A national postal operator is renewing the transport of pallets between loading docks and sorting lines in its depots. It buys by open tender, 400 trucks a year. It needs an autonomous pallet truck that finds its way by laser, drives under a pallet, lifts it, carries it and sets it down with nobody at the controls. Each truck moves about 25 pallets an hour over 50 m, indoors on dusty concrete at 5 to 35 °C, among people who will lean on it and knock it. Depot staff must be able to stop it, read its state and repair it with hand tools. Wearing parts must be on open sale for ten years.

The maker has a general fabrication and machine shop with coating, plastics and assembly departments. Its suppliers cover castings, forgings, extrusions, mouldings, gears, rubber, hydraulics and electronics.

| Need | Target or limit |
|---|---|
| Payload | 2,000 kg, centred 600 mm from the fork heel and up to 50 mm off the middle |
| Pallet | EN 13698-1, 1,200 x 800, entered at its short side: openings 100 high, 600 between outer blocks, middle block 145 |
| Carrying height | pallet at least 90 mm off the floor, within 5 s |
| Goods to see over | 1,600 mm high, pallet included |
| Speed | at least 0.9 m/s laden, 1.3 m/s empty |
| Length, width, height | at most 1,900, 1,000, 2,200 mm |
| Turning radius | at most 1,650 mm |
| Mass | at most 550 kg, for the depots' goods lifts |
| Energy | 24 V, 8 h shift |
| Floor | steps of 8 mm, dips of 2 mm |
| Life | 500,000 laden lifts |
| Safety | ISO 3691-4, safety functions to PL d |
| Price | €38,000 a truck |

## Design

**What the pallet and the load ask**

The forks must pass through 100 mm of height and 600 mm of width. I make them 85 high and 560 across, which leaves 15 mm above and 20 mm at each outer block. A lift of 120 mm takes them to 205, so the pallet hangs 105 mm off the floor.

With the drive wheel at x = -235 and the load rollers at x = 940, the wheelbase is 1,175 mm. The payload's centre is at x = 695, so the rollers take 19.6 kN x 930 / 1,175 = 15.5 kN. With the truck's own share I reckon 17 kN, or 8.5 kN a fork. A load 50 mm off the middle shifts 19.6 x 50 / 400 = 2.5 kN to one side. The worst fork therefore carries 11 kN, and I size the linkage for that. With the forks up, the rollers have swung back to x = 850. They then take 17 x 1,175 / 1,085 = 18.4 kN, and the worst fork 11.7.

**One end stays down, the other climbs**

| Choice | Alternative, at the brief's limits | Why it loses |
|---|---|---|
| Rollers under the load | Counterbalanced truck | 550 kg would have to sit 2,000 x 600 / 550 = 2.2 m behind the load wheels, in a truck of 1.9 m |
| One wheel that drives and steers | Two fixed drive wheels, steered by their speeds | Their axle stays parallel to the rollers' axle, so every turn drags the rollers sideways |
| Rods that pull | Rods that push | The same lever above the arm's pivot puts the rod's pin at z = 104, over the fork's top at 85 |
| Lithium iron phosphate battery, 55 kg | Lead-acid | 5 kWh at 30 Wh/kg is 168 kg, which takes the truck from 480 to 593 kg |
| Vacuum-formed covers | Injection-moulded covers | Large steel moulds weigh too heavily on 400 sets a year at this price |

The drive frame stays on the floor. A cylinder lifts the fork frame against it, and the linkage swings the rollers down by the same height, so the forks stay level.

**Linkage inside an 85 mm fork**

- **Roller arms.** When the forks meet the pallet, the bogie's lever is 161 mm and the rod's is 38.5 mm. The rod pulls 11 x 161 / 38.5 = 46 kN.
- **Rods.** At their M24 x 2 thread that is 46,000 / 384 = 120 MPa. The same Ø24 bar in compression would buckle at 65 kN over its 721 mm, a thin margin.
- **Pins.** They are Ø20. The rod's 25 mm bush bears 46,000 / (20 x 25) = 92 MPa, of 140 allowed.
- **Rollers.** Two Ø70 x 80 rollers in each fork sit in a rocking bogie. With the forks up each carries 5.85 kN, or 1.04 N/mm² of diameter x width; a single roller would carry twice that.
- **Width.** Arm and pin supports fill 141 of the 150 mm inside the fork. The rest passes the tip sensor's lead.
- **Levelling.** A sleeve with threads of 2 and 1.5 mm pitch alters each rod by 0.5 mm a turn.

**Keeping the fork frame upright**

Four combined bearings in channel rails hold the frame against tipping forwards. The two cranks turn independently, so the guides must also resist a load that stands off centre. Four acetal pads, 275 mm apart in height, see to that. Two bear at a time, with 19.6 kN x 50 / 275 = 3.6 kN each, or 3.5 MPa on their Ø36 faces. Shims set 0.3 mm of play a side.

**Lift force and speed**

Payload and fork frame weigh about 21 kN. I rate the lift at 25 kN to cover friction. A 50 mm bore needs 25,000 / 1,963 = 12.7 MPa, and the relief valve opens at 14 MPa. The pump's 3.5 l/min gives 30 mm/s, so the stroke takes 4 s. Spherical washers at both ends keep side load off the cylinder, and a check valve holds the load.

**Drive and steering on one axis**

- **Traction.** The laden truck rolls with about 0.02 x 24.3 kN = 490 N, or 56 N m at the Ø230 wheel. The motor and 24:1 gearbox give 100 N m rated and 250 peak. At 3,000 rpm the truck does 1.5 m/s.
- **Braking.** The brake holds 16 x 24 / 0.115 = 3.3 kN. With the load raised the wheel carries about 4.8 kN, so at a friction of 0.5 grip limits the force to 2.4 kN. From 1.1 m/s the truck stops in about 0.6 m, plus reaction time.
- **Steering.** With the load just picked up the wheel carries 6.1 kN. Turning it at a standstill needs about 6.1 kN x 0.8 x 22 mm = 107 N m. The servo gives 150 N m through 35:1 and a 20 to 100 tooth gear pair. At 60°/s that is 157 W, from a 400 W motor.
- **Structure.** A 280 mm slewing bearing carries gearbox and wheel. Its seat and those of the motor's posts are cut in one set-up, because they set the gears' centre distance.
- **Casters.** Two sprung casters steady the corners, with 580 N each on a level floor. They rise 10 mm and drop 4 at mid-setting.

**Sensors where they see**

The laser unit stands on a pole, its dome between 1,977 and 2,000 mm, above goods raised to 1,705. Two scanners look out through slots in the skirt, and a pressure-sensitive edge runs round the body's front and sides. Neither scanner sees the floor straight behind the forks, so the truck goes forks first at only 0.3 m/s. That can still crush a foot or pin someone to a wall, so at least two more safety scanners must watch this floor and stop the truck; a single one would always have a fork in its way. Their places, and how they see past a pallet, have to be worked out.

**Materials and processes at 400 a year**

| Pieces | Material | Process and what it asks |
|---|---|---|
| Drive frame's plates, skirt, bumper carrier | S235 | Laser, bend, weld; flat blanks, no tools |
| Drive plate | S355 | Laser, weld, then mill the seats |
| Forks, ribs, crosshead, cranks, arms | S355 | Laser, bend, weld; pivots reamed afterwards |
| Fork noses | cast steel | Cast; tapered hollow shape |
| Linkage pins, roller axles | 42CrMo4 | Turn, harden, grind |
| Ring gear, pinions | C45 | Turn, hob |
| Hood, shoulders | ABS | Vacuum form, rout; 1° of draft |
| Power panel, control tray, most brackets | DC01 | Laser, bend |
| Thrust pads | acetal | Turn |

**Bought parts**

Gearbox, motor, slewing bearing, cylinder, power unit, wheels, bearings, bushes and most controls are catalogue units. That serves both the price and the ten years of spares.

**Leads that must flex**

The traction motor's three cores twist on the steering axis. Brake and encoder leads lie in a flat spiral 540 mm long. The fork frame's cable hangs in a loop. The hydraulic hose runs between two units on the drive frame and hardly flexes.

**Assembly and service**

Each frame's core is welded and its pivots reamed before the outer plates close the way. The fork frame slides in 190 mm high and is lowered into its rails. Linkage, casters, drive, bumper, electrics, pole and covers follow. For a battery change, three screws free the shoulder cover; with the hood, the clamp and the plugs off, the battery slides out sideways. With the forks up, a roller's axle pushes out once its spring pin is driven out.

**Check against the brief**

| Target | Verdict |
|---|---|
| Payload, centred | To be tested; with the forks up each roller carries 4.6 kN, or 0.82 N/mm² |
| Payload, 50 mm off centre | Missed in one case: in an emergency stop a lower guide bearing reaches an estimated 5.4 kN, and its rail allows 5.2. The lower guides must take the next larger combined bearing and rail; how far the upright then moves back to clear them has to be worked out. The rollers' 1.04 N/mm² needs the supplier's consent |
| Pallet | Met: 85 high, 560 across, 240 between the forks for the block of 145 |
| Carrying height, time | Met: 105 mm against 90, 4 s against 5 |
| Sight over goods | Met: 1,977 against 1,705 mm |
| Speed | Met by calculation: 1.1 and 1.5 m/s against 0.9 and 1.3 |
| Size | Met: 1,690 x 890 x 2,000 mm of 1,900 x 1,000 x 2,200 |
| Turning radius | Met: √(1,330² + 365²) + 80 = 1,459 mm of 1,650 |
| Mass | 480 kg estimated; to be weighed |
| 24 V, 8 h | To be tested; I reckon 0.47 kWh an hour, 3.8 of 5.0 kWh |
| Floor | Steps missed from a standstill: the leading rollers need 9.2 x 22.3 / 27 = 7.6 kN of push, the wheel gives 250 / 0.115 = 2.2. A run-up or ramps must be settled with the buyer. Dips to be tested; the higher-set caster drops 2.8 mm and both rise 10 |
| 500,000 lifts | Missed by calculation: at category 50 (EN 1993-1-9) the rod's thread lasts 2,000,000 x (50 / 120)³ = 145,000 lifts off centre, 315,000 centred. Both its threads must grow to M30, at 74 MPa; the sleeve's room in the fork has to be worked out. To be tested; the rod's weld is estimated at 600,000 with every load off centre |
| ISO 3691-4, PL d | Missed until safety scanners watch the floor behind the forks; the rest is to be assessed |
| Spares | Not yet met: ten years' supply of the catalogue parts is to be agreed. Pads, pins and steering gears are made to drawings, so no dealer stocks them; the maker must sell those three kinds to anyone for ten years |
| Price | Not costed; plate frame, formed covers and catalogue drive serve it |
| 25 pallets an hour | To be timed; 50 / 1.1 + 50 / 1.5 + 7 = 86 of 144 s a trip go on driving and lifting |
| Dust, 5 to 35 °C | Not shown: the vents lack filters; cooling and grip on dust are to be tested |
| Leaning, knocks | Pole, covers and tipping have to be calculated |
| Stop, read, repair | Stop and read met by two stop buttons and a screen; repair by hand is to be tried, and for the thrust pads still to be found |

The thrust pads wear and need new shims when their play reaches 0.6 mm a side. The fork frame must come out for that; how depots do it with hand tools is still to be found. I accept the slow approach forks first, but not its hazard.

To the buyer: the model that follows doesn't yet have the rear scanners, the stronger lower guides or the larger rod threads. No truck will be released until all three are in, the steps are settled and the spares are on offer.

design.py (build123d, millimetres) builds the pieces and their assembly, and ends with product, the parts list, where each made piece names the folder of its shop programs. Its other words: bodies: what moves as one, the first standing still; joins: how the copies of a body hold; joints: a tree, each at 0 in the pose drawn; stops: copies that meet at the end of a range; loops: pins that close a linkage; couples: gears, screws, belts and cables; rolls: how it runs on the floor; springs: their two ends; cables: drawn only; order: each copy with the way it comes from, and how far; show: about six seconds of the product at work; along: threaded on before the wire is fixed; carries: the load of its use; yearly: how many are made in a year; spec: the ratings, loads, sizes and flows of such a product; drives: what moves each axis; tools: tool points with their payload; unit: two parts of one bought reducer or screw. Part 1 of 5:

FILE: design.py
"""Driverless pallet truck, 2,000 kg: one steered drive wheel, a hydraulic lift and tandem rollers in the forks.

x runs from the face to the fork tips, x = 0 is the front of the bulkhead, y = 0 the centre plane.
"""

import math
from functools import cache

from build123d import *


SIDES = (-1, 1)
X, Y, Z = (1, 0, 0), (0, 1, 0), (0, 0, 1)
NX, NY, NZ = (-1, 0, 0), (0, -1, 0), (0, 0, -1)
CLEAR = {3: 3.4, 4: 4.5, 5: 5.5, 6: 6.6, 8: 9, 10: 11, 12: 13.5}  # ISO 273 clearance holes
PITCH = {3: 0.5, 4: 0.7, 5: 0.8, 6: 1, 8: 1.25, 10: 1.5, 12: 1.75, 20: 2.5}
CLINCH = {4: (5.4, 7.9, 2), 5: (6.4, 8.7, 2), 6: (8.7, 11, 4)}  # self-clinching nuts: hole, body, height


def polar(r, degrees):
    return r * math.cos(math.radians(degrees)), r * math.sin(math.radians(degrees))


def ring_of(circle, count, start=0):
    return [polar(circle / 2, start + 360 * k / count) for k in range(count)]


def corners(dx, dy, x=0, y=0):
    return [(x + i * dx / 2, y + j * dy / 2) for i in SIDES for j in SIDES]


def pair(x, y):
    return [(x, s * y) for s in SIDES]


def shifted(spots, x, y):
    return [(x + u, y + v) for u, v in spots]


# Drive frame
FRONT, BODY_Y, CORNER_R = -435, 410, 45
BASE_Z, BASE_T, BASE_LIP = 52, 8, 8
FLOOR_Z = BASE_Z + BASE_T
DECK_Z, DECK_T = 203, 6
SKIRT_T = 5
SLOT_Z, SLOT_Y, SLOT_X = 100, 100, -108  # the scanners look out under SLOT_Z
CUTAWAY_Z, CUTAWAY_Y, CUTAWAY_X = 137, 345, -378
SHROUD_X, SHROUD_Y, WING, WING_Z = -400, 240, [(-300, 350), (-120, 390)], 110
BULKHEAD_T = 20
BLUNT_R = 2  # on the bulkhead's lower corners, which hands meet
TOWER_T, TOWER_X = 10, SHROUD_X + SKIRT_T
TOWER_PORT, TOWER_PORT_D = (-125, 125), 40  # cable way
PLATE_Z, PLATE_T, PLATE_Y, PLATE_END, PLATE_NOTCH = 262, 20, 173, -65, 52  # drive plate
PLATE_TOP = PLATE_Z + PLATE_T
WHEEL_WELL = 300
SHELF_T, SHELF_X = 20, -78
CROWN_Z, CROWN_T, CROWN_X, CROWN_Y = 715, 20, -84, 185
CROWN_TOP = CROWN_Z + CROWN_T
WINDOW_Y, WINDOW_Z = 60, (210, 565)  # for the crosshead
CRANK_WAY_Y, CRANK_WAY_Z = 33, 215
DECK_PORT, DECK_PORT_D, DECK_WINDOW = (-290, -260), 30, (-413, 0, 20, 243, 9)  # cable ways
EDGE_PORT, EDGE_PORT_D = (FRONT + 20, 60), 14  # for the lead of the sensing edge
EYE_Y, BOSS_D, BOSS_H = 160, 32, 26
ANTENNA_Y, ANTENNA_TOP = -80, 896
BUMPER_Z, BUMPER_T, EDGE_W = 26, 5, 27
TAB_L, TAB_W, TAB_T = 40, 30, 8
TAB_IN = BUMPER_T + 17 - BASE_LIP
BUMPER_SCREWS = pair(FRONT + TAB_IN, 180) + pair(-300, BODY_Y - TAB_IN) + pair(-110, BODY_Y - TAB_IN)
SIGHT_Z, SIGHT_SCREWS, SIGHT_CUT = 164, (104, 37), (90, 46)  # camera in the skirt
SCANNER_X, SCANNER_Y, SCANNER_Z = -395, 368, 64
SCANNER_BODY, SCANNER_SCREW_Z, SCANNER_PITCH, SCANNER_SINK = 50, 127, 32, 10
HANGER_SCREWS = [(-8, -11), (-8, 11)]
CHARGER_X, CHARGER_Z, CHARGER_SCREWS, CHARGER_STUDS = -220, 165, (124, 36), 60  # far side
CHARGER_BOSS, CHARGER_STUD_L, CHARGER_NUT = (23, 10), 24, 8.4
RING_LUG_T, RING_LUG_REACH, RING_LUG_L = 2.5, 18, 30

# Covers
WALL, DRAFT, BEVEL, NOSE_R, SOFT_R = 3.5, 1, 28, 45, 8  # 1 degree of draft
SLOPE = math.tan(math.radians(DRAFT))
HOOD_Y, HOOD_Z, SIDE_DRAFT = 248, 768, 0.5  # its sides also lean in toward the top
SHOULDER_X, SHOULDER_Y, SHOULDER_Z, SEAM, RIM_GAP = -395, 238, 700, 2, 0.5
FACE_W, FACE_H, FACE_R, FACE_T, FACE_Z = 326, 243, 25, 3, 474
ARC_Y, ARC_Z, ARC_R, ARC_W, ARC_LEG = 95, 510, 37, 16, 20
FACE_SCREWS = corners(FACE_W - 40, FACE_H - 40)
ARC_SLOT, ARC_SLOT_LEG = 12, 12  # the hood is open behind the whole of each lens, which is bonded on the 2 mm ledges beside the slot
LED_SPOTS = [(ARC_R, -ARC_SLOT_LEG), *(polar(ARC_R, -2 + 184 * k / 11) for k in range(12)), (-ARC_R, -ARC_SLOT_LEG)]  # 11 apart and 13 behind the lens, so that their light blends
LIGHT_BOARD, LIGHT_BOARD_Y = (100, 94), 3
LIGHT_SCREWS, LIGHT_PLUGS, LIGHT_GAP = [(-42, -36), (42, -36), (0, 14)], [(-14, -34), (14, -34)], 10
VENT_X, VENT_Z, VENT_W, VENT_H, VENT_DEEP, VENT_R = -200, 399, 235, 334, 12, 40  # only the upper front corner is round
VENT_WINDOW, VENT_T = (186, 292), 1.2
LOUVRES, LOUVRE_PITCH, LOUVRE_L, LOUVRE_W, LOUVRE_RISE, LOUVRE_DROP = 15, 14.3, 176, 5, 26, 8
BUTTON_Y, BUTTON_X, BUTTON_HOLE = 315, (-300, -250, -205, -160), 22.3
FASCIA_X, FASCIA_W, FASCIA_T = (-335, -110), 50, 1.5
CLIP_L, CLIP_W, CLIP_T, CLIP_HOLE_X = 28, 24, 2, 16.5  # cover brackets
HOOD_CLIP_Y, HOOD_CLIP_Z = 204, HOOD_Z - WALL - 0.5
HOOD_FEET_Y, DOWEL_SEAT = 150, 7.97  # reamed tight for 8 m6 dowels
HOOD_SCREWS = [(s * HOOD_CLIP_Y, HOOD_CLIP_Z - CLIP_HOLE_X) for s in SIDES]  # above the raised fork frame
COVER_PINS = pair(FRONT + WALL + CLIP_HOLE_X, HOOD_FEET_Y)
SIDE_SCREW_X, FRONT_SCREW_Y, COVER_HOLE = -15, 268, 8  # a shoulder is screwed on from outside, and comes off sideways at any height of the forks
COVER_LUG_W, COVER_LUG_T, COVER_LUG_REACH = 18, 6, 24  # the battery slides out past the lugs

# Fork frame. The forks suit the EPAL 1,200 x 800 pallet (EN 13698-1): 560 across in the 600 between its outer blocks, 85 high in its 100.
LIFT = 120
FORK_Y, FORK_W, FORK_T, FORK_Z = 200, 160, 5, 85  # 20 to spare at each outer block
TOWER_Y = FORK_Y - CRANK_WAY_Y - TOWER_T  # the tower's walls carry the inner ends of the anchor pins
HEEL_X, UPRIGHT_T, UPRIGHT_X, UPRIGHT_KNEE, UPRIGHT_Z = 95, 8, 30, 556, 618
BACK_X = HEEL_X - UPRIGHT_T
GUARD_X, GUARD_T, GUARD_Y, GUARD_Z = UPRIGHT_X - 3, 4, (200, BODY_Y - UPRIGHT_T), 554  # finger guards under the upright's lip
NOSE_X, NOSE_L, TIP_W, TIP_Z, TIP_WALL, TIP_SENSOR_Z = 1080, 140, 92, (42, 73), 12, 55
FORK_HEM = [(BACK_X, 25), (690, 25), (735, 19), (990, 19), (NOSE_X, 27)]  # lower edge of the sides
RIB_IN, RIB_T, RIB_X = 32, 12, 24
STIFFENER_Z, STIFFENER_T, BEAM_X = 200, 12, 27
CROSSHEAD_Z, CROSSHEAD_T, TONGUE_X, TONGUE_Y, GUSSET_Y = 350, 20, -72, 56, 38
BEAM_Y = FORK_Y - RIB_IN - RIB_T
RAIL_W, RAIL_H, RAIL_L, RAIL_Z = 65, 30, 190, (100, 360)
GUIDE_X, GUIDE_Z, GUIDE_D, ENTRY = BULKHEAD_T + RAIL_W / 2, (135, 395), 52.5, 190  # the rollers enter the rails ENTRY higher
GUIDE_Y, GUIDE_PLAY = FORK_Y + RIB_IN + RIB_T, 1.3  # the studs' end rollers only back up worn thrust pads
RAIL_Y = GUIDE_Y + 8
THRUST_Z, THRUST_R, THRUST_T, THRUST_SEAT = (245, 520), 25, 15, 25  # side-thrust pads on the inner ribs keep the forks level under a load that stands off centre
THRUST_PAD_D, THRUST_PAD_T, THRUST_GRIP, THRUST_PLAY, THRUST_SHIM = 40, 8, 0.06, 0.3, 1  # DIN 988 shims set the side play
THRUST_Y = FORK_Y - RIB_IN + THRUST_PLAY + THRUST_PAD_T + THRUST_SHIM
INNER_RIB_Z, RIB_HOLD, RIB_HOLD_D = THRUST_Z[1] + THRUST_R, (GUIDE_X, 290), 9  # a tooling hole between the pads' tracks
CONDUIT_X, TIP_CONDUIT_X, CONDUIT_Z, CONDUIT_D = (100, 655), (920, 1070), 72, 12  # an M8 plug, 9 x 30, passes the 10 mm bore, and has 50 free at each end of the doubler
FLAP_PIVOT, FLAP_W, FLAP_T, FLAP_LEG_X, FLAP_PROUD, FLAP_Z = (61, 160), 80, 3, 68, 40, 45  # pallet flap
FLAP_WEB_X, FLAP_WEB_T, FLAP_SPRING_AT, FLAP_SCREW_L = 27, 5, (0, 130), 25
FLAP_SWITCH, FLAP_BORE, FLAP_PIN = (-10, 105), 10.2, (FLAP_W + 2 * FLAP_WEB_T, 9.94, 9.6, 1.1)
JUNCTION_Y, JUNCTION_Z, JUNCTION_PITCH = -105, 140, 60
BEAM_PORT, BEAM_PORT_D = (64, JUNCTION_Y), 20  # cable way

# Lift linkage: the cranks pull the rods, and the rods swing the roller arms down
PIN_D, PIN_PLAY, BUSH_D, CLIP_GROOVE, CLIP_SLOT, CLIP_FLOAT, PIN_END = 20, 0.04, 23, 19, 1.3, 0.5, 4.2  # DIN 471 grooves, wrapped bushes 20 x 23
CRANK_AT, CRANK_ROD, CRANK_LINK = (40, 32), (26, 25), (-98, 65)
ANCHOR_AT, LUG_T = (-44, 168), 12  # the links hang steeply, which spares the lower guide rollers
KEEPER_L, KEEPER_T, KEEPER_GROOVE, KEEPER_PLAY = 50, 5, 16, 0.2
CRANK_GAP, CRANK_T, HUB_D, HUB_L, HUB_FLAT, HUB_BUSH_L = 27, 12, 30, 62.5, 6, 15
EYE_R, EYE_T, EYE_NECK, EYE_BLEND = 25, 25, 55, 60
ARM_AT, ARM_ROD, ARM_SPACER, ARM_BOGIE = (775, 66), (12, -38), (72, -22), (165, -31)
ARM_GAP, ARM_T, DOUBLER_T = 98, 15, 6
ARM_TOE_R, ARM_CROWN = 17, 5  # more metal on the side that the rod pulls to
SPACER_D, SPACER_TAP, PIVOT_FLAT = 24, 20, (12, 1.5)
ROLLER_D, ROLLER_W, ROLLER_PITCH, ROLLER_CORE, ROLLER_WINDOW = 70, 80, 73, 54, (44, 74)
BEARING_SEAT = ROLLER_W / 2 - 14.6  # the 6204 bearings lie 0.6 under the roller's ends
ROCKER_GAP, ROCKER_T, ROCKER_R, STUB_D, STUB_BEVEL = 83, 7, 16, 24, 5  # 1.5 beside each end of a roller
TIE_D, TIE_Z, TIE_SPIGOT, TIE_SPIGOT_L, ROLLER_SHIM = 14, 26, 10, 4, 1.5  # bearings and shims have 1.2 of end play between the rockers
AXLE_D, AXLE_L, SPRING_PIN = 19.98, ROCKER_GAP + 2 * ROCKER_T, (4, 30)  # g6 in the bearings' standing inner rings
KEEPER_SCREW = (ANCHOR_AT[0] - KEEPER_L, ANCHOR_AT[1])
BOGIE_AT = (ARM_AT[0] + ARM_BOGIE[0], ARM_AT[1] + ARM_BOGIE[1])
HEEL_PIN = (CRANK_AT[0] + CRANK_ROD[0], CRANK_AT[1] + CRANK_ROD[1])
TOE_PIN = (ARM_AT[0] + ARM_ROD[0], ARM_AT[1] + ARM_ROD[1])
LINK_PIN = (CRANK_AT[0] + CRANK_LINK[0], CRANK_AT[1] + CRANK_LINK[1])
ROD_SPAN, LINK_SPAN = math.dist(HEEL_PIN, TOE_PIN), math.dist(LINK_PIN, ANCHOR_AT)
ROD_D, ROD_L, TAIL_L, ROD_THREAD, WELD_BEVEL = 24, 443, 122, 70, 11
TEE, TEE_L, TEE_CROWN, TEE_NECK, TEE_NECK_W, TEE_BLEND = 32, ARM_GAP - 1.5, 22, 60, 28, 30
ADJUSTER_D, ADJUSTER_L, ADJUSTER_TAP, ROD_PITCH, FINE_PITCH, TOMMY_D = 36, 110, 50, 2, 1.5, 8
TAIL_X = ROD_SPAN - TEE_NECK - TAIL_L
ADJUSTER_X = (EYE_NECK + ROD_L + TAIL_X - ADJUSTER_L) / 2
CRANK_GRIP, ANCHOR_GRIP, TOE_GRIP = CRANK_GAP + 2 * CRANK_T, TOWER_T + 2 * CRANK_WAY_Y + LUG_T, ARM_GAP + 2 * ARM_T
SHAFT_GRIP, PIVOT_L = 2 * GUIDE_Y + 2, FORK_W - 2

# Drive and steering
DRIVE_X, WHEEL_D, WHEEL_W, WHEEL_CIRCLE = -235, 230, 75, 80
AXLE_Z = WHEEL_D / 2
LAY_Y, SPUR_RATIO, BEVEL_RATIO = 70, 4, 6
RING_D, RING_BORE, RING_BALLS, RING_H, RING_SEAT, RING_STEP = 280, 130, 205, 30, 2, 3
RING_Z = PLATE_TOP - RING_SEAT
OUTER_SCREWS, INNER_SCREWS, COUNTERBORE = ring_of(256, 8, 22.5), ring_of(166, 6), (18, 11)
MODULE, GEAR_TEETH, PINION_TEETH, BACKLASH, GEAR_T, PILOT_D = 2.5, 100, 20, 0.12, 20, 110
GEAR_Z = RING_Z + RING_STEP + RING_H
MOTOR_Z, MOTOR_D, MOTOR_L, MOTOR_FLANGE_D, MOTOR_FLANGE_T, BRAKE_H = GEAR_Z + GEAR_T, 150, 180, 200, 12, 48
MOTOR_SCREWS = ring_of(185, 4, 45)
CENTRES, PINION_ANGLE, PINION_T, PINION_HUB = MODULE * (GEAR_TEETH + PINION_TEETH) / 2, 42, 22, 12
PINION_Z, SET_SCREW_Z = GEAR_Z - 1, 27
REDUCER_RATIO, REDUCER_SCREWS, ENCODER_SCREWS = 35, ring_of(72, 4, 45), ring_of(48, 3)
POST_D, POST_H, MOUNT_T, MOUNT_POSTS = 20, 63, 10, [(6, -54), (54, 0), (6, 54)]  # the encoder's pinion runs 3 under its spigot
POST_SEAT, POST_SEAT_L, REDUCER_PILOT, ENCODER_PILOT, PILOT_PLAY = 14, 5, 57, 36, 0.03  # bored H7: with the ring's seat they hold CENTRES within 0.2, and the teeth bind at 0.33
MOUNT_Z = PLATE_TOP + POST_H
DOG_R, DOG_W, DOG_T, DOG_SCREWS, DOG_TIP_Z = 153, 36, 8, [polar(111, 180 + s * 18) for s in SIDES], PLATE_TOP + 15
STEER_RANGE, STEER_LIMIT, STEER_STOP, STOP_D, STOP_H = 90, 95, 100, 24, 45
STOP_ANGLE = 180 - STEER_STOP - math.degrees(math.asin((DOG_W + STOP_D) / 2 / DOG_R))
LOOP_POST, LOOP_POST_H, LOOP_R, LOOP_D = (-15, 44), 50, 110, 13  # service loop of the brake and encoder leads: from a clip on the brake, once round the axis, to a clip under the tray
SWITCH_SIZE, SWITCH_SCREWS = (40, 26, 12), [(-12, -7), (-12, 7)]

# Hydraulics
SEAT_D, SEAT_H, SEAT_R, PAD_T = 36, 11.2, 27, 3  # DIN 6319 spherical washers and rubber pads let both ends of the cylinder rock
SPIGOT_D, SPIGOT_HOLE, SPIGOT_L, SPIGOT_TAP = 20, 23, SEAT_H + SHELF_T + PAD_T, 26
CYLINDER_X, CYLINDER_Z, BORE, RAM_D, PISTON_H = -42, FLOOR_Z + SHELF_T + SEAT_H, 50, 35, 35
RAM_SHOULDER = CROSSHEAD_Z - SEAT_H - CYLINDER_Z
PUMP_AT, PUMP_SCREWS, BUFFER_H = (-88, -305), (96, 96), 20
MANIFOLD_R, GAUGE_ANGLE, GAUGE_Z, GAUGE_THREAD = 58, -45, 160, 12  # port M12 x 1.5 (ISO 6149) on the cylinder's side of the check valve

# Casters
CASTER_X, CASTER_Y, CASTER_D, CASTER_W, TRAIL = 19, 360, 60, 40, 20
CASTER_TRAVEL, CASTER_DROOP = 10, 4  # up and down from a level floor
YOKE_Z, YOKE_T, YOKE_GAP, THRUST_H = 70, 5, 44, 10
HOUSING_D, HOUSING_Z, HOUSING_TOP, CASTER_WAY_Z = 50, YOKE_Z + CASTER_TRAVEL, 200, 220
COLLAR_D, COLLAR_H, COLLAR_BUSH, CASTER_BUSH_L, NUT_WAY = 40, 30, 44, 20, (332, 392, 265)  # the two bushes span 120
SPRING_D, SPRING_WIRE, SPRING_L, SPRING_FREE, SPRING_COILS = 38, 6.5, 70, 75, 5  # 116 N/mm: 580 N on a level floor, 116 N on the lower stop
SPRING_Z = YOKE_Z + COLLAR_H + THRUST_H
SEAT_Z, SETTER_D, SETTER_FLANGE, SETTER_HEX, SETTER_TOP, SETTING = SPRING_Z + SPRING_L, 35, (40, 3), (27, 7), 219, 3  # height setting, M35 x 1.5, 3 each way
HOUSING_THREAD_Z, LOCK_RING, SPINDLE_TOP = SEAT_Z + SETTER_FLANGE[1] + SETTING + 1, (52, 8), SETTER_TOP + CASTER_DROOP

# Pole and head
POLE_X, POLE_D, POLE_JOINT, HEAD_Z = -42, 55, 1360, 1885
POLE_WALL, FOOT_T, FOOT_SCREWS, POLE_WAY = 5, 10, corners(52, 92), 42
POLE_Z = CROWN_TOP + FOOT_T
SLEEVE_D, SLEEVE_Z, SLEEVE_SCREWS_Z, SLEEVE_LOW_SCREW_Z = 63.5, (1246, 1478), (1395, 1450), 1272
POLE_FIT, SLEEVE_BORE = 54, 54.2
POLE_PORT_Z, POLE_PORT_D = (1230, 1856), 22
HEAD_X, HEAD_Y, HEAD_R, HEAD_H, HEAD_T, HEAD_PLATE_T, HEAD_LIP = (-215, -3), 62, 20, 45, 2, 5, 4
HEAD_DRAIN_X, HEAD_DRAIN = -95, (18, 3)
HEAD_FLOOR = HEAD_Z + HEAD_PLATE_T
HEAD_POSTS = pair(-110, 46) + pair(-22, 46)
LIDAR_X, LIDAR_SCREWS, LIDAR_PORT, GROMMET_D = -170, corners(36, 48), (-72, 0), 20
LAMP_PIVOT, LAMP_TILT, LAMP_LUG_W, LAMP_SCREWS = (-176, 1799), 5, 40, pair(-144, 20)
LAMP_WEB_X, LAMP_WEB_Y, LAMP_EAR, LAMP_HOLE_Z, LAMP_HOLE_D = -160, 32, 10, 1848, 30
BRACKET_T, LAMP_AXIS, CABLE_LUG_X, LUG_WINDOW = 3, (-50, 0, -31), -128, (0, -16, 17, 20, 3)
CAMERA_PIVOT, CAMERA_TILT, CAMERA_W, CRADLE_L, STAY_SCREWS_Z = (-108, 1783), 42, 72, 46, (1773, 1793)
SCREEN_AT, SCREEN_TILT, SCREEN_SIZE, VESA = (-143, 1310), 12.5, (256, 156, 28), 75  # VESA 75
SCREEN_GLASS, GLASS_ROOM, SCREEN_BUTTON = (0, 5, 242, 128), 1.2, (110, -68)
STAY_Y, STAY_Z = 20, (1268, 1348)

# Electrics
BATTERY_X, BATTERY_Y, BATTERY_H = (-346, -26), (186, 372), 420
CLAMP_Y, CLAMP_Z, CLAMP_X = (250, 310), DECK_Z + BATTERY_H + 28, -60
SHEET_T, FLANGE = 3, 28
PANEL_Y, PANEL_X, PANEL_Z = -185, -380, 646
PANEL_FEET, PANEL_EARS = [(x, PANEL_Y - 17) for x in (-350, -200, -120)], [(PANEL_Y - 17, z) for z in (260, 520)]
PANEL_PORTS = [(-95, 585, 134, 60, 16), (-138, 450, 72, 154, 16), (-50, 385, 48, 48, 16)]  # x, z, width, height, radius
TRAY_Z, TRAY_X, TRAY_Y = 653, -385, -PANEL_Y - SHEET_T
TRAY_EARS, TRAY_TIES = [(y, TRAY_Z - 19) for y in (-130, 0, 130)], [(x, TRAY_Z - 19) for x in (-360, -230)]
TRAY_PORTS = [(-52, -105, 60, 114, 16), (-52, 105, 60, 114, 16), (-226, 0, 56, 174, 16)]
# name: centre, screw pitch, screw
ON_PANEL = {"Traction drive": ((-280, 455), (174, 114), 5), "Steering drive": ((-290, 305), (136, 80), 4), "Main contactor": ((-335, 590), (66, 44), 5),
            "Fuse holder": ((-225, 590), (92, 24), 4), "Steering fuse": ((-240, 371), (64, 16), 4), "Converter": ((-110, 280), (118, 54), 4)}
ON_TRAY = {"Computer": ((-318, -70), (90, 186), 4), "Safety controller": ((-318, 105), (80, 116), 4), "Ethernet switch": ((-140, 110), (50, 118), 4)}
IO_AT, IO_BOARD, IO_SCREWS, IO_LIFT, BOARD_T = (-140, -85), (100, 150), corners(90, 140), 7, 1.6
IO_PLUGS = {"power": (-40, -54), "CAN": (-40, -36), "drives": (-40, -16), "eyes": (-40, 4), "fan": (-40, 20), "lamp": (-40, 36), "speaker": (-40, 52),
            "pump": (40, -52), "lift up": (40, -32), "lift down": (40, -14), "steer left": (40, 4), "steer right": (40, 22), "enable": (40, 46)}
# name: plugs and studs, each with its diameter, foot, way and length
PLUGS = {
    "Traction drive": {"plus": (16, (-50, 42, 42), Z, 20), "minus": (16, (50, 42, 42), Z, 20), "return": (16, (0, 42, 42), Z, 20), "aux plus": (12, (-30, -40, 42), Z, 10), "aux minus": (12, (-55, -40, 42), Z, 10),
                       "motor": (26, (79, 12, 26), X, 12), "encoder": (14, (79, -16, 26), X, 12), "CAN": (14, (79, -44, 26), X, 12), "CAN on": (14, (50, -40, 42), Z, 10), "stop": (14, (10, -40, 42), Z, 10),
                       "brake": (10, (79, 36, 26), X, 12), "key": (10, (-10, -40, 42), Z, 10), "key on": (10, (30, -40, 42), Z, 10)},
    "Steering drive": {"motor": (14, (61, 26, 18), X, 10), "encoder": (14, (61, 0, 18), X, 10), "angle": (14, (61, -26, 18), X, 10),
                       "minus": (12, (-45, 33, 30), Z, 10), "plus": (12, (-22, 33, 30), Z, 10), "stop": (14, (0, 33, 30), Z, 10), "key": (10, (22, 33, 30), Z, 10), "CAN": (14, (45, 33, 30), Z, 10)},
    "Main contactor": {"in": (12, (13, 0, 42), Z, 20), "out": (12, (-13, 0, 42), Z, 20), "coil": (10, (0, 22, 24), Y, 12), "mirror": (10, (0, 22, 12), Y, 12)},
    "Fuse holder": {"in": (12, (30, 0, 26), Z, 36), "out": (12, (-30, 0, 26), Z, 36)},
    "Steering fuse": {"in": (8, (15, 0, 20), Z, 14), "out": (8, (-15, 0, 20), Z, 14)},
    "Converter": {name: (13, (x, 33, 15), Y, 10) for name, x in (("in", -40), ("IO", -20), ("computer", 0), ("safety", 20), ("switch", 40))},
    "Computer": {name: (13, (52, 20 * k - 74, 28), X, 8) for k, name in enumerate(("supply", "CAN", "battery", "antenna", "screen", "net"))},
    "Safety controller": {name: (9, (24 * (k // 7) - 24, 14 * (k % 7) - 42, 38), Z, 8) for k, name in enumerate((
        "near scanner", "edge", "far scanner", "contactor", "traction", "steering", "far stop", "mirror", "pressure", "speed", "angle", "forks", "brake in", "brake",
        "near stop", "reset", "lift", "mode", "supply", "net"))},
    "Ethernet switch": {name: (13, (30 * (k // 3) - 15, 30 * (k % 3) - 30, 28), Z, 6) for k, name in enumerate(("computer", "safety", "skirt", "head", "lidar", "supply"))},
    "Battery": {"plus": (22, (-135, BATTERY_Y[0], 375), NY, 14), "minus": (22, (-100, BATTERY_Y[0], 375), NY, 14), "CAN": (14, (-65, BATTERY_Y[0], 375), NY, 14),
                "aux": (14, (-118, BATTERY_Y[0], 335), NY, 14), "drives": (14, (-150, BATTERY_Y[0], 335), NY, 14), "key": (10, (-85, BATTERY_Y[0], 335), NY, 14),
                "charge plus": (20, (-135, BATTERY_Y[0], 270), NY, 14), "charge minus": (20, (-100, BATTERY_Y[0], 270), NY, 14)},
    "Traction motor": {"motor": (26, (-92, 0, MOTOR_L - 14), Z, 12)},
    "Traction brake": {"coil": (10, (40, 20, BRAKE_H), Z, 10)},
    "Traction encoder": {"signal": (12, (20, -6, 26), Z, 10), "safety": (12, (14, 7, 26), Z, 10)},
    "Steering motor": {"motor": (16, (28, 0, 155), X, 12), "encoder": (12, (28, 0, 120), X, 12)},
    "Angle encoder": {"CAN": (12, (0, 0, 48), Z, 12), "safety": (12, (0, 17, 48), Z, 12)},
    "Power unit": {"oil": (20, (28, 40, 160), Y, 23), "valve": (34, (-50, 0, 160), NX, 42), "plus": (8, (-70, -12, 325), Z, 14), "minus": (8, (-70, 12, 325), Z, 14)},  # G1/4 port
    "Pressure switch": {"lead": (12, (0, 0, 30), Y, 24)},
    "Cylinder barrel": {"oil": (22, (0, -25, 14), NY, 20)},  # G1/4 port with a hose-burst valve
    "Proximity switch": {"lead": (6, (-SWITCH_SIZE[0] / 2, 0, SWITCH_SIZE[2] / 2), NX, 4)},
    "Junction box": {"trunk": (12, (0, 15, 18), Y, 8), **{name: (9, (x, -15, 18), NY, 8) for name, x in (("flap", -16), ("far", 0), ("near", 16))}},
    "Corner scanner": {"lead": (12, (-SCANNER_BODY / 2, 0, 108), NX, 10)},
    "Skirt camera": {"net": (10, (18, -5, 26), Y, 13)},
    "Head camera": {"net": (11, (-CRADLE_L, 0, 0), X, 10)},
    "Spot lamp": {"lead": (9, (-64, 0, 25), Z, 28)},
    "Lidar base": {"net": (10, (54, 0, 18), X, 14)},
    "Screen case": {"lead": (14, (0, -60, 0), NZ, 14)},
    "Speaker": {"lead": (8, (30, 0, 16), X, 10)},
}
FAN_AT, FAN_Y, FAN_SCREWS, FAN_FEET = (-235, 400), -358, corners(105, 105), [(-275, -338), (-195, -338)]
SPEAKER_AT, SPEAKER_SCREWS = (-335, -300), pair(0, 42)
LIFT_SWITCH_X, LIFT_SWITCH_Y = -26, TONGUE_Y + 4 + SWITCH_SIZE[2]  # the switches look at the side of the crosshead across 4 mm
LIFT_SWITCH_Z = (CROSSHEAD_Z + 13, CROSSHEAD_Z + CROSSHEAD_T + LIFT + 7)
SWITCH_BRACKET_T, SWITCH_SLOTS, SWITCH_SETTING = 4, [(96, 430), (96, 500)], 10
CLIP_BAND, CLIP_REACH, MOTOR_CLIP, LOOP_CLIP, FORK_CLIP = 2, 9, (DRIVE_X + 19, -155), (-78, 610), (57, -70)  # P-clips, where cables begin to flex
TRAY_CLIP = (DRIVE_X, LOOP_R + LOOP_D / 2 + CLIP_REACH)
LINER_T, LINER_SQUEEZE = 1.5, 0.3  # grommets and edge strips


# ---------------------------------------------------------------- drawing aids

def at(x=0, y=0, z=0, up=Z, turn=0):
    """A place whose z axis points along up; on an upright face its y axis points to the sky."""
    across = X if abs(up[2]) == 1 else Vector(Z).cross(Vector(up))
    return Location(Plane((x, y, z), across, up)) * Rot(0, 0, turn)


def flat_spots(place, spots):
    """Where spots on a level place lie, seen from above."""
    return [tuple((place * Pos(*p)).position)[:2] for p in spots]


def mirrored(*half):
    """The corners of an outline that is symmetric about x = 0, from those of its right half."""
    return [*half, *((-c[0], *c[1:]) for c in reversed(half))]


def outline(*points, mode=Mode.ADD):
    """Sketches an outline through (x, y) or (x, y, radius) corners."""
    with BuildSketch(mode=Mode.PRIVATE) as face:
        Polygon(*(p[:2] for p in points), align=None)
        for x, y, r in (p for p in points if len(p) == 3):
            fillet(face.vertices().sort_by_distance((x, y, 0))[0], r)
    add(face.sketch, mode=mode)


def belt(*wheels):
    """Sketches the outline that wraps circles (x, y, r), anticlockwise; a negative radius is a hollow."""
    spans = []
    for (x0, y0, r0), (x1, y1, r1) in zip(wheels, wheels[1:] + wheels[:1]):
        out = Vector(polar(1, math.degrees(math.atan2(y1 - y0, x1 - x0) - math.acos((r0 - r1) / math.hypot(x1 - x0, y1 - y0)))))
        spans.append((Vector(x0, y0) + out * r0, Vector(x1, y1) + out * r1))
    with BuildSketch(mode=Mode.PRIVATE) as face:
        with BuildLine():
            for (a, b), (c, _) in zip(spans, spans[1:] + spans[:1]):
                Line(a, b)
                TangentArc(b, c, tangent=b - a)
        make_face()
    add(face.sketch)


def bent(t, r, *face):
    """Sketches a bent sheet's section: t thick to the left of the line face, with inside radius r."""
    points = [Vector(p) for p in face]
    left = [Vector(Z).cross(b - a).normalized() for a, b in zip(points, points[1:])]
    near, far = [face[0]], [tuple(points[0] + left[0] * t)[:2]]
    for p, a, b in zip(points[1:], left, left[1:]):
        q, outside = p + (a + b) * (t / (1 + a.dot(b))), a.cross(b).Z > 0
        near.append((p.X, p.Y, r + t * outside))
        far.append((q.X, q.Y, r + t * (not outside)))
    outline(*near, face[-1], tuple(points[-1] + left[-1] * t)[:2], *far[::-1])


def holes(d, spots):
    with Locations(*spots):
        Circle(d / 2, mode=Mode.SUBTRACT)


def window(x, y, w, h, r, mode=Mode.SUBTRACT):
    with Locations((x, y)):
        RectangleRounded(w, h, r, mode=mode)


def block(x, y, z, mode=Mode.ADD):
    """A box between the limits x, y and z; a single number reaches that far to both sides."""
    x, y, z = (sorted(v) if isinstance(v, tuple) else (-v, v) for v in (x, y, z))
    with Locations((x[0], y[0], z[0])):
        Box(x[1] - x[0], y[1] - y[0], z[1] - z[0], align=Align.MIN, mode=mode)


def boss(d, start, way, length, mode=Mode.ADD):
    with Locations(at(*start, way)):
        Cylinder(d / 2, length, align=(Align.CENTER, Align.CENTER, Align.MIN), mode=mode)


def plugs(name):
    for plug in PLUGS[name].values():
        boss(*plug)


def drill(d, start, way, depth):
    boss(d, start, way, depth, Mode.SUBTRACT)


def blind(d, core, start, way, thread, depth):
    """A blind tapped hole: the thread, and the tap drill running on to its point."""
    drill(d, start, way, thread)
    drill(core, start, way, depth)
    with Locations(at(*start, way) * Pos(0, 0, depth)):
        Cone(core / 2, 0, 0.3 * core, align=(Align.CENTER, Align.CENTER, Align.MIN), mode=Mode.SUBTRACT)


def turned(*profile, place=Location(), mode=Mode.ADD):
    """Revolves the corners (r, z) or (r, z, radius) about the z axis of place."""
    with BuildSketch(Plane.XZ, mode=Mode.PRIVATE) as section:
        outline(*profile)
    add(place * revolve(section.sketch, Axis.Z, mode=Mode.PRIVATE), mode=mode)


def tube(d, bore, z0, z1, lead=0.5):
    """The profile of a sleeve with chamfered ends."""
    r, b = d / 2, bore / 2
    inside = [(b + lead, z1), (b, z1 - lead), (b, z0 + lead), (b + lead, z0)] if bore else [(0, z1), (0, z0)]
    return [(r - lead, z0), (r, z0 + lead), (r, z1 - lead), (r - lead, z1), *inside]


def teeth(count):
    """Sketches an involute spur gear, 20 degrees, with a tooth on +x."""
    pitch = MODULE * count / 2
    base, tip, root = pitch * math.cos(math.radians(20)), pitch + MODULE, pitch - 1.25 * MODULE
    involute = lambda r: math.degrees(math.sqrt((r / base) ** 2 - 1) - math.acos(base / r))
    half = lambda r: math.degrees((math.pi * MODULE / 2 - BACKLASH) / 2 / pitch) + involute(pitch) - involute(max(r, base))
    foot = max(base, root + 0.3 * MODULE)
    radii = [foot + (tip - foot) * k / 4 for k in range(5)]
    toe = half(foot) + math.degrees(0.3 * MODULE / root)
    with BuildSketch(mode=Mode.PRIVATE) as face:
        with BuildLine(mode=Mode.PRIVATE) as tooth:
            for s in SIDES:
                flank = Spline(*(polar(r, s * half(r)) for r in radii))
                TangentArc(flank @ 0, polar(root, s * toe), tangent=-(flank % 0))
            ThreePointArc(polar(tip, -half(tip)), (tip, 0), polar(tip, half(tip)))
            ThreePointArc(polar(root, toe), polar(root, 180 / count), polar(root, 360 / count - toe))
        add(Face(Wire([e.rotate(Axis.Z, 360 * k / count) for k in range(count) for e in tooth.edges()])))
    add(face.sketch)


def tapped(d, start, way, depth, male=False, pitch=None):
    """A thread of a bought piece, as product lists it."""
    return {"male": male, "d": d, "pitch": pitch or PITCH[d], "from": list(start), "to": list(Vector(start) + Vector(way) * depth)}


# Places that several pieces share
PINION_AT = [at(DRIVE_X, turn=s * PINION_ANGLE) * Pos(CENTRES, 0) for s in SIDES]  # steering motor, encoder
STOP_POSTS = [(DRIVE_X + x, y) for x, y in (polar(DOG_R, s * STOP_ANGLE) for s in SIDES)]
LIMIT_AT = [at(DRIVE_X, 0, PLATE_TOP, turn=s * (180 - STEER_LIMIT)) * Pos(DOG_R + 2, 0) * Rot(0, 0, -90 * s) for s in SIDES]
LIFT_SWITCH_AT = [at(LIFT_SWITCH_X, LIFT_SWITCH_Y, z, NY, -90) for z in LIFT_SWITCH_Z]
SCANNER_AT = [at(SCANNER_X, s * SCANNER_Y, turn=s * 135) for s in SIDES]
BUTTON_AT = lambda s, x=0: Location((x, s * BUTTON_Y, SHOULDER_Z + (BODY_Y - BUTTON_Y) * SLOPE), (-s * DRAFT, 0, 0))
GAUGE_AT = Rot(0, 0, GAUGE_ANGLE) * at(MANIFOLD_R * math.cos(math.radians(22.5)), 0, GAUGE_Z, X)


def shoulder_screws(s):
    """A shoulder's screws: at the foot of its side and of its front, and a third on top at the rear"""
    z, lean = DECK_Z + COVER_LUG_REACH, (BODY_Y - FRONT_SCREW_Y) * SLOPE
    return [at(SIDE_SCREW_X, s * BODY_Y, z, (0, s, 0)), at(SHOULDER_X - lean, s * FRONT_SCREW_Y, z, (-1, s * SLOPE, 0)), BUTTON_AT(s, -COVER_LUG_REACH) * Rot(0, 0, 90)]


# ---------------------------------------------------------------- drive frame, one weldment

def make_base_plate():
    front, side, r = FRONT - BASE_LIP, BODY_Y + BASE_LIP, CORNER_R + BASE_LIP
    with BuildPart() as part:
        with BuildSketch():
            outline((0, -side), (0, side), (front, side, r), (front, -side, r))
            holes(WHEEL_WELL, [(DRIVE_X, 0)])
            holes(106, pair(CASTER_X, CASTER_Y))  # the casters swivel here
            for s in SIDES:
                window(0, s * FORK_Y, 160, 2 * CRANK_WAY_Y, 8)
            holes(SEAT_D + 8, [(CYLINDER_X, 0)])
            holes(EDGE_PORT_D, [EDGE_PORT])
            holes(8, BUMPER_SCREWS)
        extrude(amount=BASE_T)
    return part.part


def make_bulkhead():
    shoulder, housing, (inner, outer, high) = SHOULDER_Z + SEAM, CASTER_Y - HOUSING_D / 2, NUT_WAY
    with BuildPart() as part:
        with BuildSketch(Plane.YZ) as blank:
            outline(*mirrored((housing - 30, BASE_Z), (housing - 30, SPRING_Z, 5), (housing, SPRING_Z, BLUNT_R), (housing, HOUSING_TOP - 2), (inner, HOUSING_TOP - 2), (inner, high, 5), (outer, high, 5),
                              (outer, CASTER_WAY_Z, BLUNT_R), (BODY_Y, CASTER_WAY_Z, BLUNT_R),
                              (BODY_Y, shoulder - BEVEL, SOFT_R), (BODY_Y - BEVEL, shoulder, SOFT_R), (HOOD_Y, shoulder), (HOOD_Y, HOOD_Z - BEVEL, SOFT_R), (HOOD_Y - BEVEL, HOOD_Z, SOFT_R)))
            window(0, sum(WINDOW_Z) / 2, 2 * WINDOW_Y, WINDOW_Z[1] - WINDOW_Z[0], 4)
            for s in SIDES:
                window(s * FORK_Y, 0, 2 * CRANK_WAY_Y, 2 * CRANK_WAY_Z, 10)
            fillet(blank.vertices().group_by(Axis.Y)[0], BLUNT_R)
            holes(CLEAR[6], HOOD_SCREWS)
            holes(6, TRAY_EARS + PANEL_EARS + [(y, CLAMP_Z) for y in CLAMP_Y] + SWITCH_SLOTS + [LOOP_CLIP])
        extrude(amount=BULKHEAD_T)
    return part.part


def make_skirt():
    with BuildPart() as part:
        with BuildSketch(Plane.XY.offset(FLOOR_Z)):
            bent(SKIRT_T, CORNER_R - SKIRT_T, (0, BODY_Y), (FRONT, BODY_Y), (FRONT, -BODY_Y), (0, -BODY_Y))
        extrude(amount=DECK_Z - FLOOR_Z)
        for s in SIDES:
            block((FRONT, SLOT_X), (s * SLOT_Y, s * BODY_Y), (FLOOR_Z, SLOT_Z), Mode.SUBTRACT)
            block((FRONT, CUTAWAY_X), (s * CUTAWAY_Y, s * BODY_Y), (FLOOR_Z, CUTAWAY_Z), Mode.SUBTRACT)
        with BuildSketch(Plane.YZ.offset(FRONT)):
            window(0, SIGHT_Z, *SIGHT_CUT, 1, Mode.ADD)
        extrude(amount=SKIRT_T, mode=Mode.SUBTRACT)
        for y, z in corners(*SIGHT_SCREWS, 0, SIGHT_Z):
            drill(4, (FRONT, y, z), X, SKIRT_T)
        for x, z in corners(*CHARGER_SCREWS, CHARGER_X, CHARGER_Z):
            drill(5, (x, BODY_Y, z), NY, SKIRT_T)
        with BuildSketch(Plane(at(CHARGER_X, BODY_Y, CHARGER_Z, Y))):
            SlotCenterToCenter(CHARGER_STUDS, CHARGER_BOSS[0] + 2)  # passes the charging block's studs with their cables on
        extrude(amount=-SKIRT_T, mode=Mode.SUBTRACT)
    return part.part


def make_shroud():
    """The wall behind the scanner slots. Its middle carries the deck; cables pass over its wings."""
    half = [(SHROUD_X, SHROUD_Y), *WING]
    with BuildPart() as part:
        with BuildSketch(Plane.XY.offset(FLOOR_Z)):
            bent(SKIRT_T, 6, *half[::-1], *((x, -y) for x, y in half))
        extrude(amount=WING_Z - FLOOR_Z)
        block((SHROUD_X, TOWER_X), SHROUD_Y - 25, (WING_Z, DECK_Z - DECK_T))
        with BuildSketch(Plane.YZ.offset(SHROUD_X)):
            window(0, SIGHT_Z, SIGHT_CUT[0] + 30, SIGHT_CUT[1], 6, Mode.ADD)
        extrude(amount=SKIRT_T, mode=Mode.SUBTRACT)
    return part.part


@cache
def make_tower_wall():
    with BuildPart() as part:
        with BuildSketch(Plane.XZ):
            outline((TOWER_X, FLOOR_Z), (0, FLOOR_Z), (0, PLATE_Z), (TOWER_X, PLATE_Z))
            holes(TOWER_PORT_D, [TOWER_PORT])
            holes(PIN_D, [ANCHOR_AT])
            holes(6, [KEEPER_SCREW])
        extrude(amount=TOWER_T / 2, both=True)
    return part.part


def make_deck():
    front, side, r, tower = FRONT + SKIRT_T, BODY_Y - SKIRT_T, CORNER_R - SKIRT_T, TOWER_Y + TOWER_T
    with BuildPart() as part:
        with BuildSketch():
            outline((0, tower), (0, side), (front, side, r), (front, -side, r), (0, -side), (0, -tower), (TOWER_X, -tower), (TOWER_X, tower))
            holes(DECK_PORT_D, [DECK_PORT])
            window(*DECK_WINDOW)
            holes(LOCK_RING[0] + 4, pair(CASTER_X, CASTER_Y))
            holes(DOWEL_SEAT, COVER_PINS)
            holes(6, PANEL_FEET + FAN_FEET + corners(*PUMP_SCREWS, *PUMP_AT))
            holes(4, shifted(SPEAKER_SCREWS, *SPEAKER_AT))
        extrude(amount=DECK_T)
        with Locations(*((x, y, DECK_T) for place in SCANNER_AT for x, y in flat_spots(place, HANGER_SCREWS))):
            CounterSinkHole(CLEAR[5] / 2, 5.6, counter_sink_angle=90)
    return part.part


def make_drive_plate():
    """Built about the steering axis. Its seat and holes are cut once it is welded to the tower's walls."""
    front, rear, side = TOWER_X - DRIVE_X, PLATE_END - DRIVE_X, PLATE_Y
    posts = [p for place in PINION_AT for p in flat_spots(place, MOUNT_POSTS)]
    with BuildPart() as part:
        with BuildSketch():
            outline((front, -side), (rear, -side), (rear, -PLATE_NOTCH), (rear - 18, -PLATE_NOTCH, 8), (rear - 18, PLATE_NOTCH, 8), (rear, PLATE_NOTCH), (rear, side), (front, side))
            holes(RING_BALLS + 5, [(0, 0)])
            holes(8, OUTER_SCREWS + shifted(posts, -DRIVE_X, 0))
            holes(12, shifted(STOP_POSTS, -DRIVE_X, 0))
            holes(4, shifted([p for place in LIMIT_AT for p in flat_spots(place, SWITCH_SCREWS)], -DRIVE_X, 0))
        extrude(amount=PLATE_T)
        drill(RING_D + 0.1, (0, 0, PLATE_T), NZ, RING_SEAT)  # seat of the slewing ring
        for x, y in posts:
            drill(POST_SEAT, (x - DRIVE_X, y, PLATE_T), NZ, POST_SEAT_L)
    return part.part


def make_cylinder_shelf():
    with BuildPart() as part:
        with BuildSketch():
            outline((SHELF_X, -TOWER_Y), (0, -TOWER_Y), (0, TOWER_Y), (SHELF_X, TOWER_Y))
            holes(SPIGOT_HOLE, [(CYLINDER_X, 0)])
        extrude(amount=SHELF_T)
    return part.part


def make_crown_plate():
    """Carries the pole, the lifting eyes and the antenna."""
    with BuildPart() as part:
        with BuildSketch():
            outline((0, -CROWN_Y), (0, CROWN_Y), (CROWN_X, CROWN_Y, 20), (CROWN_X, -CROWN_Y, 20))
            holes(POLE_WAY, [(POLE_X, 0)])
            holes(8, shifted(FOOT_SCREWS, POLE_X, 0))
            holes(12, [(POLE_X, ANTENNA_Y)])
        extrude(amount=CROWN_T)
    return part.part


@cache
def make_eye_boss():
    with BuildPart() as part:
        turned(*tube(BOSS_D, 0, 0, BOSS_H, 1))
        drill(12, (0, 0, 0), Z, BOSS_H)
    return part.part


@cache
def make_anchor_lug():
    """Built about the link's pin."""
    with BuildPart() as part:
        with BuildSketch(Plane.XZ):
            outline((-ANCHOR_AT[0], -50), (-ANCHOR_AT[0], 20), (-22, 20, 16), (-22, -14, 16))
            holes(PIN_D, [(0, 0)])
        extrude(amount=LUG_T / 2, both=True)
    return part.part


@cache
def make_guide_rail():
    """Hot-rolled U profile 65 x 30 for combined bearings, open toward -y."""
    with BuildPart() as part:
        with BuildSketch():
            track = GUIDE_D / 2 + 0.15
            outline(*mirrored((track, RAIL_H - 6, 1.5), (track, 0), (RAIL_W / 2, 0), (RAIL_W / 2, RAIL_H, 3)))
        extrude(amount=RAIL_L)
    return part.part


@cache
def make_thrust_block():
    """Stands on the bulkhead between a fork's two ribs; built about its pad's seat."""
    back = BULKHEAD_T - GUIDE_X
    with BuildPart() as part:
        with BuildSketch(Plane.XZ):
            outline((back, -THRUST_R), (0, -THRUST_R), (0, THRUST_R), (back, THRUST_R))
            Circle(THRUST_R)
            holes(THRUST_SEAT, [(0, 0)])
        extrude(amount=THRUST_T / 2, both=True)
    return part.part


@cache
def make_thrust_pad():
    """Its spigot is pressed into the block; the bevel of its face leads the rib in."""
    r, spigot, end = THRUST_PAD_D / 2, (THRUST_SEAT + THRUST_GRIP) / 2, -THRUST_SHIM - THRUST_T
    with BuildPart() as part:
        turned((0, end), (spigot - 1, end), (spigot, end + 2), (spigot, 0), (r, 0), (r, THRUST_PAD_T - 1.5), (r - 2, THRUST_PAD_T), (0, THRUST_PAD_T))
    return part.part


@cache
def make_battery_rail():
    with BuildPart() as part:
        with BuildSketch(Plane.XZ):
            outline((0, 0), (25, 0), (25, 3), (3, 3), (3, 25), (0, 25))
        extrude(amount=(BATTERY_Y[1] - BATTERY_Y[0]) / 2 - 45, both=True)
    return part.part


@cache
def make_cover_lug():
    """Built about a shoulder's screw; the cover lies on z = 0, and the -y edge is welded to the frame."""
    side = COVER_LUG_W / 2
    with BuildPart() as part:
        with BuildSketch():
            outline((-side, -COVER_LUG_REACH), (side, -COVER_LUG_REACH), (side, 10, 4), (-side, 10, 4))
            holes(6, [(0, 0)])
        extrude(amount=-COVER_LUG_T)
    return part.part

# ---------------------------------------------------------------- bumper and sensors in the skirt

def make_bumper_carrier():
    front, side = FRONT - BASE_LIP, BODY_Y + BASE_LIP
    with BuildPart() as part:
        with BuildSketch():
            bent(BUMPER_T, CORNER_R + BASE_LIP - BUMPER_T, (0, side), (front, side), (front, -side), (0, -side))
        extrude(amount=BASE_Z - BUMPER_Z)
        drill(10, (front, EDGE_PORT[1], (BASE_Z - BUMPER_Z) / 2), X, BUMPER_T)
    return part.part


@cache
def make_bumper_tab():
    """Built about its screw; its +x edge is welded to the carrier."""
    edge = TAB_IN + BASE_LIP - BUMPER_T
    with BuildPart() as part:
        with BuildSketch():
            outline((edge, -TAB_L / 2), (edge, TAB_L / 2), (edge - TAB_W, TAB_L / 2, 8), (edge - TAB_W, -TAB_L / 2, 8))
            holes(CLEAR[8], [(0, 0)])
        extrude(amount=TAB_T)
    return part.part


def make_sensing_edge():
    front, side, h = FRONT - BASE_LIP, BODY_Y + BASE_LIP, BASE_Z - BUMPER_Z
    with BuildPart() as part:
        with BuildLine() as path:
            FilletPolyline((0, side), (front, side), (front, -side), (0, -side), radius=CORNER_R + BASE_LIP)
        with BuildSketch(Plane.YZ):
            outline((side, 0), (side + EDGE_W, 0, 12), (side + EDGE_W, h, 12), (side, h))
        sweep(path=path.line)
        fillet([e for f in part.faces().group_by(Axis.X)[-1] for e in f.edges() if abs(e.center().Y) > side + 1], 5)
    return part.part


def make_sight_funnel():
    """The recess in the middle of the skirt; z points into the truck."""
    w, h = SIGHT_CUT
    with BuildPart() as part:
        with BuildSketch(Plane.XY.offset(-2)):
            RectangleRounded(SIGHT_SCREWS[0] + 12, SIGHT_SCREWS[1] + 12, 3)
            holes(CLEAR[4], corners(*SIGHT_SCREWS))
        extrude(amount=2)
        with BuildSketch():
            RectangleRounded(w - 1, h - 1, 2)
        extrude(amount=24)
        with BuildSketch(Plane.XY.offset(-2)):
            RectangleRounded(w - 6, h - 5, 1.5)
        with BuildSketch(Plane.XY.offset(24)):
            RectangleRounded(34, 18, 1.5)
        loft(mode=Mode.SUBTRACT)
        for s in SIDES:
            drill(2.4, (s * 35, 0, 24), NZ, 8)
    return part.part


def make_skirt_camera():
    with BuildPart() as part:
        with BuildSketch():
            RectangleRounded(80, 26, 4)
            holes(CLEAR[3], [(-35, 0), (35, 0)])
        extrude(amount=3)
        block(28, 13, (3, 22))
        for s in SIDES:
            drill(11, (s * 8, 0, 0), Z, 1)
        plugs("Skirt camera")
    return part.part


@cache
def make_scanner_hanger():
    """Built about the scanner's axis; +x points out of the corner."""
    back, top = -SCANNER_BODY / 2, DECK_Z - DECK_T
    with BuildPart() as part:
        with BuildSketch(Plane.XZ):
            bent(SHEET_T, SHEET_T, (6, top), (back - SHEET_T, top), (back - SHEET_T, SCANNER_SCREW_Z - 6))
        extrude(amount=23, both=True)
        for x, y in HANGER_SCREWS:
            drill(CLINCH[5][0], (x, y, top), NZ, SHEET_T)
        for s in SIDES:
            drill(CLINCH[4][0], (back, s * SCANNER_PITCH / 2, SCANNER_SCREW_Z), NX, SHEET_T)
    return part.part


@cache
def make_corner_scanner():
    half = SCANNER_BODY / 2
    with BuildPart() as part:
        with BuildSketch(Plane.XY.offset(SLOT_Z - 2)):
            outline((-half, -half, 2), (half - 9, -half), (half, 9 - half), (half, half - 9), (half - 9, half), (-half, half, 2))
        extrude(amount=35)
        turned((0, SCANNER_Z), (20, SCANNER_Z, 3), (22, SLOT_Z - 2), (0, SLOT_Z - 2))
        for s in SIDES:
            drill(CLEAR[4], (half, s * SCANNER_PITCH / 2, SCANNER_SCREW_Z), NX, SCANNER_BODY)
            drill(8, (half, s * SCANNER_PITCH / 2, SCANNER_SCREW_Z), NX, SCANNER_SINK)
        block((half - 1, half), 5, (104, 120), Mode.SUBTRACT)
        plugs("Corner scanner")
    return part.part


def make_charging_block():
    with BuildPart() as part:
        with BuildSketch():
            RectangleRounded(CHARGER_SCREWS[0] + 16, CHARGER_SCREWS[1] + 16, 5)
            holes(CLEAR[5], corners(*CHARGER_SCREWS))
        extrude(amount=10)
        for s in SIDES:
            boss(CHARGER_BOSS[0], (s * CHARGER_STUDS / 2, 0, 0), NZ, CHARGER_BOSS[1])
            drill(10, (s * CHARGER_STUDS / 2, 0, 10), NZ, 10 + CHARGER_BOSS[1])
    return part.part


@cache
def make_charging_contact():
    with BuildPart() as part:
        block(22, 20, (10, 14))
        boss(10, (0, 0, 10), NZ, 10 + CHARGER_BOSS[1] + CHARGER_STUD_L)
    return part.part


@cache
def make_ring_lug():
    """An angled lug; its cable leaves alongside the stud."""
    with BuildPart() as part:
        with BuildSketch():
            belt((0, 0, 10), (RING_LUG_REACH, 0, 5.5))
            holes(10.5, [(0, 0)])
        extrude(amount=RING_LUG_T)
        boss(10, (RING_LUG_REACH, 0, 0), Z, RING_LUG_L)
        drill(7, (RING_LUG_REACH, 0, RING_LUG_L), NZ, 15)
    return part.part


# ---------------------------------------------------------------- covers

def one_round_corner(w, h, r, *others):
    """Sketches a rectangle whose upper left corner has the radius r."""
    outline((-w / 2, -h / 2, *others), (w / 2, -h / 2, *others), (w / 2, h / 2, *others), (-w / 2, h / 2, r))


def recess(part, plane, w, h, r, deep, inset, mitred=False):
    """Sinks a recess with 45 degree walls into the face at plane; inset gives the sheet's far side. If mitred, only one corner is round."""
    grow = inset * math.tan(math.radians(22.5)) + 1
    with BuildSketch(plane.offset(1 - inset), mode=Mode.PRIVATE) as mouth:
        (one_round_corner if mitred else RectangleRounded)(w + 2 * grow, h + 2 * grow, r + grow)
    with BuildPart(mode=Mode.PRIVATE) as hollow:
        extrude(mouth.sketch, amount=-deep - 1, taper=45)
        if mitred:
            fillet([e for e in hollow.edges() if all(abs((e % 0.5).dot(way)) > 0.5 for way in (plane.x_dir, plane.y_dir, plane.z_dir))], 4 + inset)
    add(hollow.part, mode=Mode.SUBTRACT)
    for level, radius in ((0, 6 - inset), (deep, 2 + inset)):
        places = ((e, plane.to_local_coords(e @ 0.5)) for e in part.edges())
        fillet([e for e, p in places if abs(p.Z + level + inset) < 0.01 and abs(p.X) < w / 2 + grow and abs(p.Y) < h / 2 + grow], radius)


def hood_body(inset=0, beyond=-RIM_GAP):
    """The hood as a solid, inset smaller; it runs on beyond its open rear and bottom."""
    front, low = FRONT + inset, DECK_Z - beyond
    top, side = (lambda x: HOOD_Z - inset + x * SLOPE), (lambda x: HOOD_Y - inset + x * SLOPE + HOOD_Z * math.tan(math.radians(SIDE_DRAFT)))
    with BuildPart() as part:
        with BuildSketch(Plane.XZ):
            outline((front, low), (beyond, low), (beyond, top(beyond)), (front, top(front), NOSE_R - inset))
        extrude(amount=BODY_Y, both=True)
        with BuildSketch():
            outline((FRONT - 20, -side(FRONT - 20)), (beyond + 20, -side(beyond + 20)), (beyond + 20, side(beyond + 20)), (FRONT - 20, side(FRONT - 20)))
        extrude(amount=HOOD_Z + 20, taper=SIDE_DRAFT, mode=Mode.INTERSECT)
        sides = lambda: [e for e in part.edges() if abs(e.center().Y) > FACE_W / 2 and e.center().X < beyond - 1 and e.center().Z > low + 1 and abs((e % 0.5).Y) < 0.1]
        chamfer(sides(), BEVEL - inset * (2 - math.sqrt(2)))
        fillet(sides(), SOFT_R - inset)
        rim = FACE_T + 1
        recess(part, Plane(at(FRONT, 0, FACE_Z, NX)), FACE_W + 2 * rim, FACE_H + 2 * rim, FACE_R + rim, FACE_T, inset)
    return part.part


def shoulder_body(inset=0, beyond=-RIM_GAP, lean=0):
    """The near shoulder cover as a solid, in the same way, its run-on leaning out; it is also open toward the hood."""
    mouth, face, low = beyond - SHOULDER_Y, inset - BODY_Y, DECK_Z - beyond
    wall, bevel = (BODY_Y + mouth) * SLOPE - inset, mouth - face - BEVEL - inset * math.tan(math.radians(22.5))
    with BuildPart() as part:
        for grow, taper, mode in ((wall, DRAFT, Mode.ADD), (bevel, 45, Mode.INTERSECT)):
            with BuildSketch(Plane.XZ.offset(-mouth)):
                outline((SHOULDER_X - grow, -grow), (200 + grow, -grow), (200 + grow, SHOULDER_Z + grow), (SHOULDER_X - grow, SHOULDER_Z + grow, NOSE_R + grow))
            extrude(amount=mouth - face, taper=taper, mode=mode)
        with BuildSketch(Plane.XY):
            outline((FRONT, face), (beyond, face), (beyond + lean, mouth), (FRONT, mouth))
        extrude(amount=HOOD_Z, mode=Mode.INTERSECT)
        with BuildSketch(Plane.YZ):
            outline((face, low), (mouth, low - lean), (mouth, HOOD_Z), (face, HOOD_Z))
        extrude(amount=-FRONT, both=True, mode=Mode.INTERSECT)
        fillet([e for e in part.edges().filter_by(Plane.XZ) if e.center().Y < mouth - 1 and e.center().X < beyond - 1 and e.center().Z > low + 1], SOFT_R - inset)
        recess(part, Plane(at(VENT_X, -BODY_Y, VENT_Z, NY)), VENT_W, VENT_H, VENT_R, VENT_DEEP, inset, mitred=True)
    return part.part


SHOULDER_CUT = (SHOULDER_X - 3 - SEAM, SHOULDER_Z + 3 + SEAM, NOSE_R + 3 + SEAM)  # where the hood lets a shoulder in
HOOD_NOTCHES = [(0, POLE_D + 4), (ANTENNA_Y, 24), *((s * EYE_Y, 58) for s in SIDES)]  # open to the rear; the 54 mm rings of the lifting eyes pass


def arc_line():
    """The middle of the slot behind an arc."""
    with BuildLine(mode=Mode.PRIVATE) as line:
        Line((ARC_R, -ARC_SLOT_LEG), (ARC_R, 0))
        CenterArc((0, 0), ARC_R, 0, 180)
        Line((-ARC_R, 0), (-ARC_R, -ARC_SLOT_LEG))
    return line.wire()


def make_hood():
    with BuildPart() as part:
        add(hood_body())
        add(hood_body(WALL, 10), mode=Mode.SUBTRACT)
        with BuildSketch(*(Plane.XZ.offset(s * HOOD_Y) for s in SIDES)):
            outline((SHOULDER_CUT[0], 0), (10, 0), (10, SHOULDER_CUT[1]), SHOULDER_CUT)
        extrude(amount=20, both=True, mode=Mode.SUBTRACT)
        with BuildSketch(Plane.XY.offset(HOOD_Z - 10)):
            for y, w in HOOD_NOTCHES:
                with Locations((0, y)):
                    SlotCenterToCenter(-2 * POLE_X, w)
        extrude(amount=20, mode=Mode.SUBTRACT)
        with BuildSketch(Plane.YZ.offset(FRONT)):
            with Locations(*((s * ARC_Y, ARC_Z) for s in SIDES)):
                SlotArc(arc_line(), ARC_SLOT)
        extrude(amount=10, mode=Mode.SUBTRACT)
        for y, z in shifted(FACE_SCREWS, 0, FACE_Z):
            drill(CLEAR[4], (FRONT, y, z), X, 10)
    return part.part
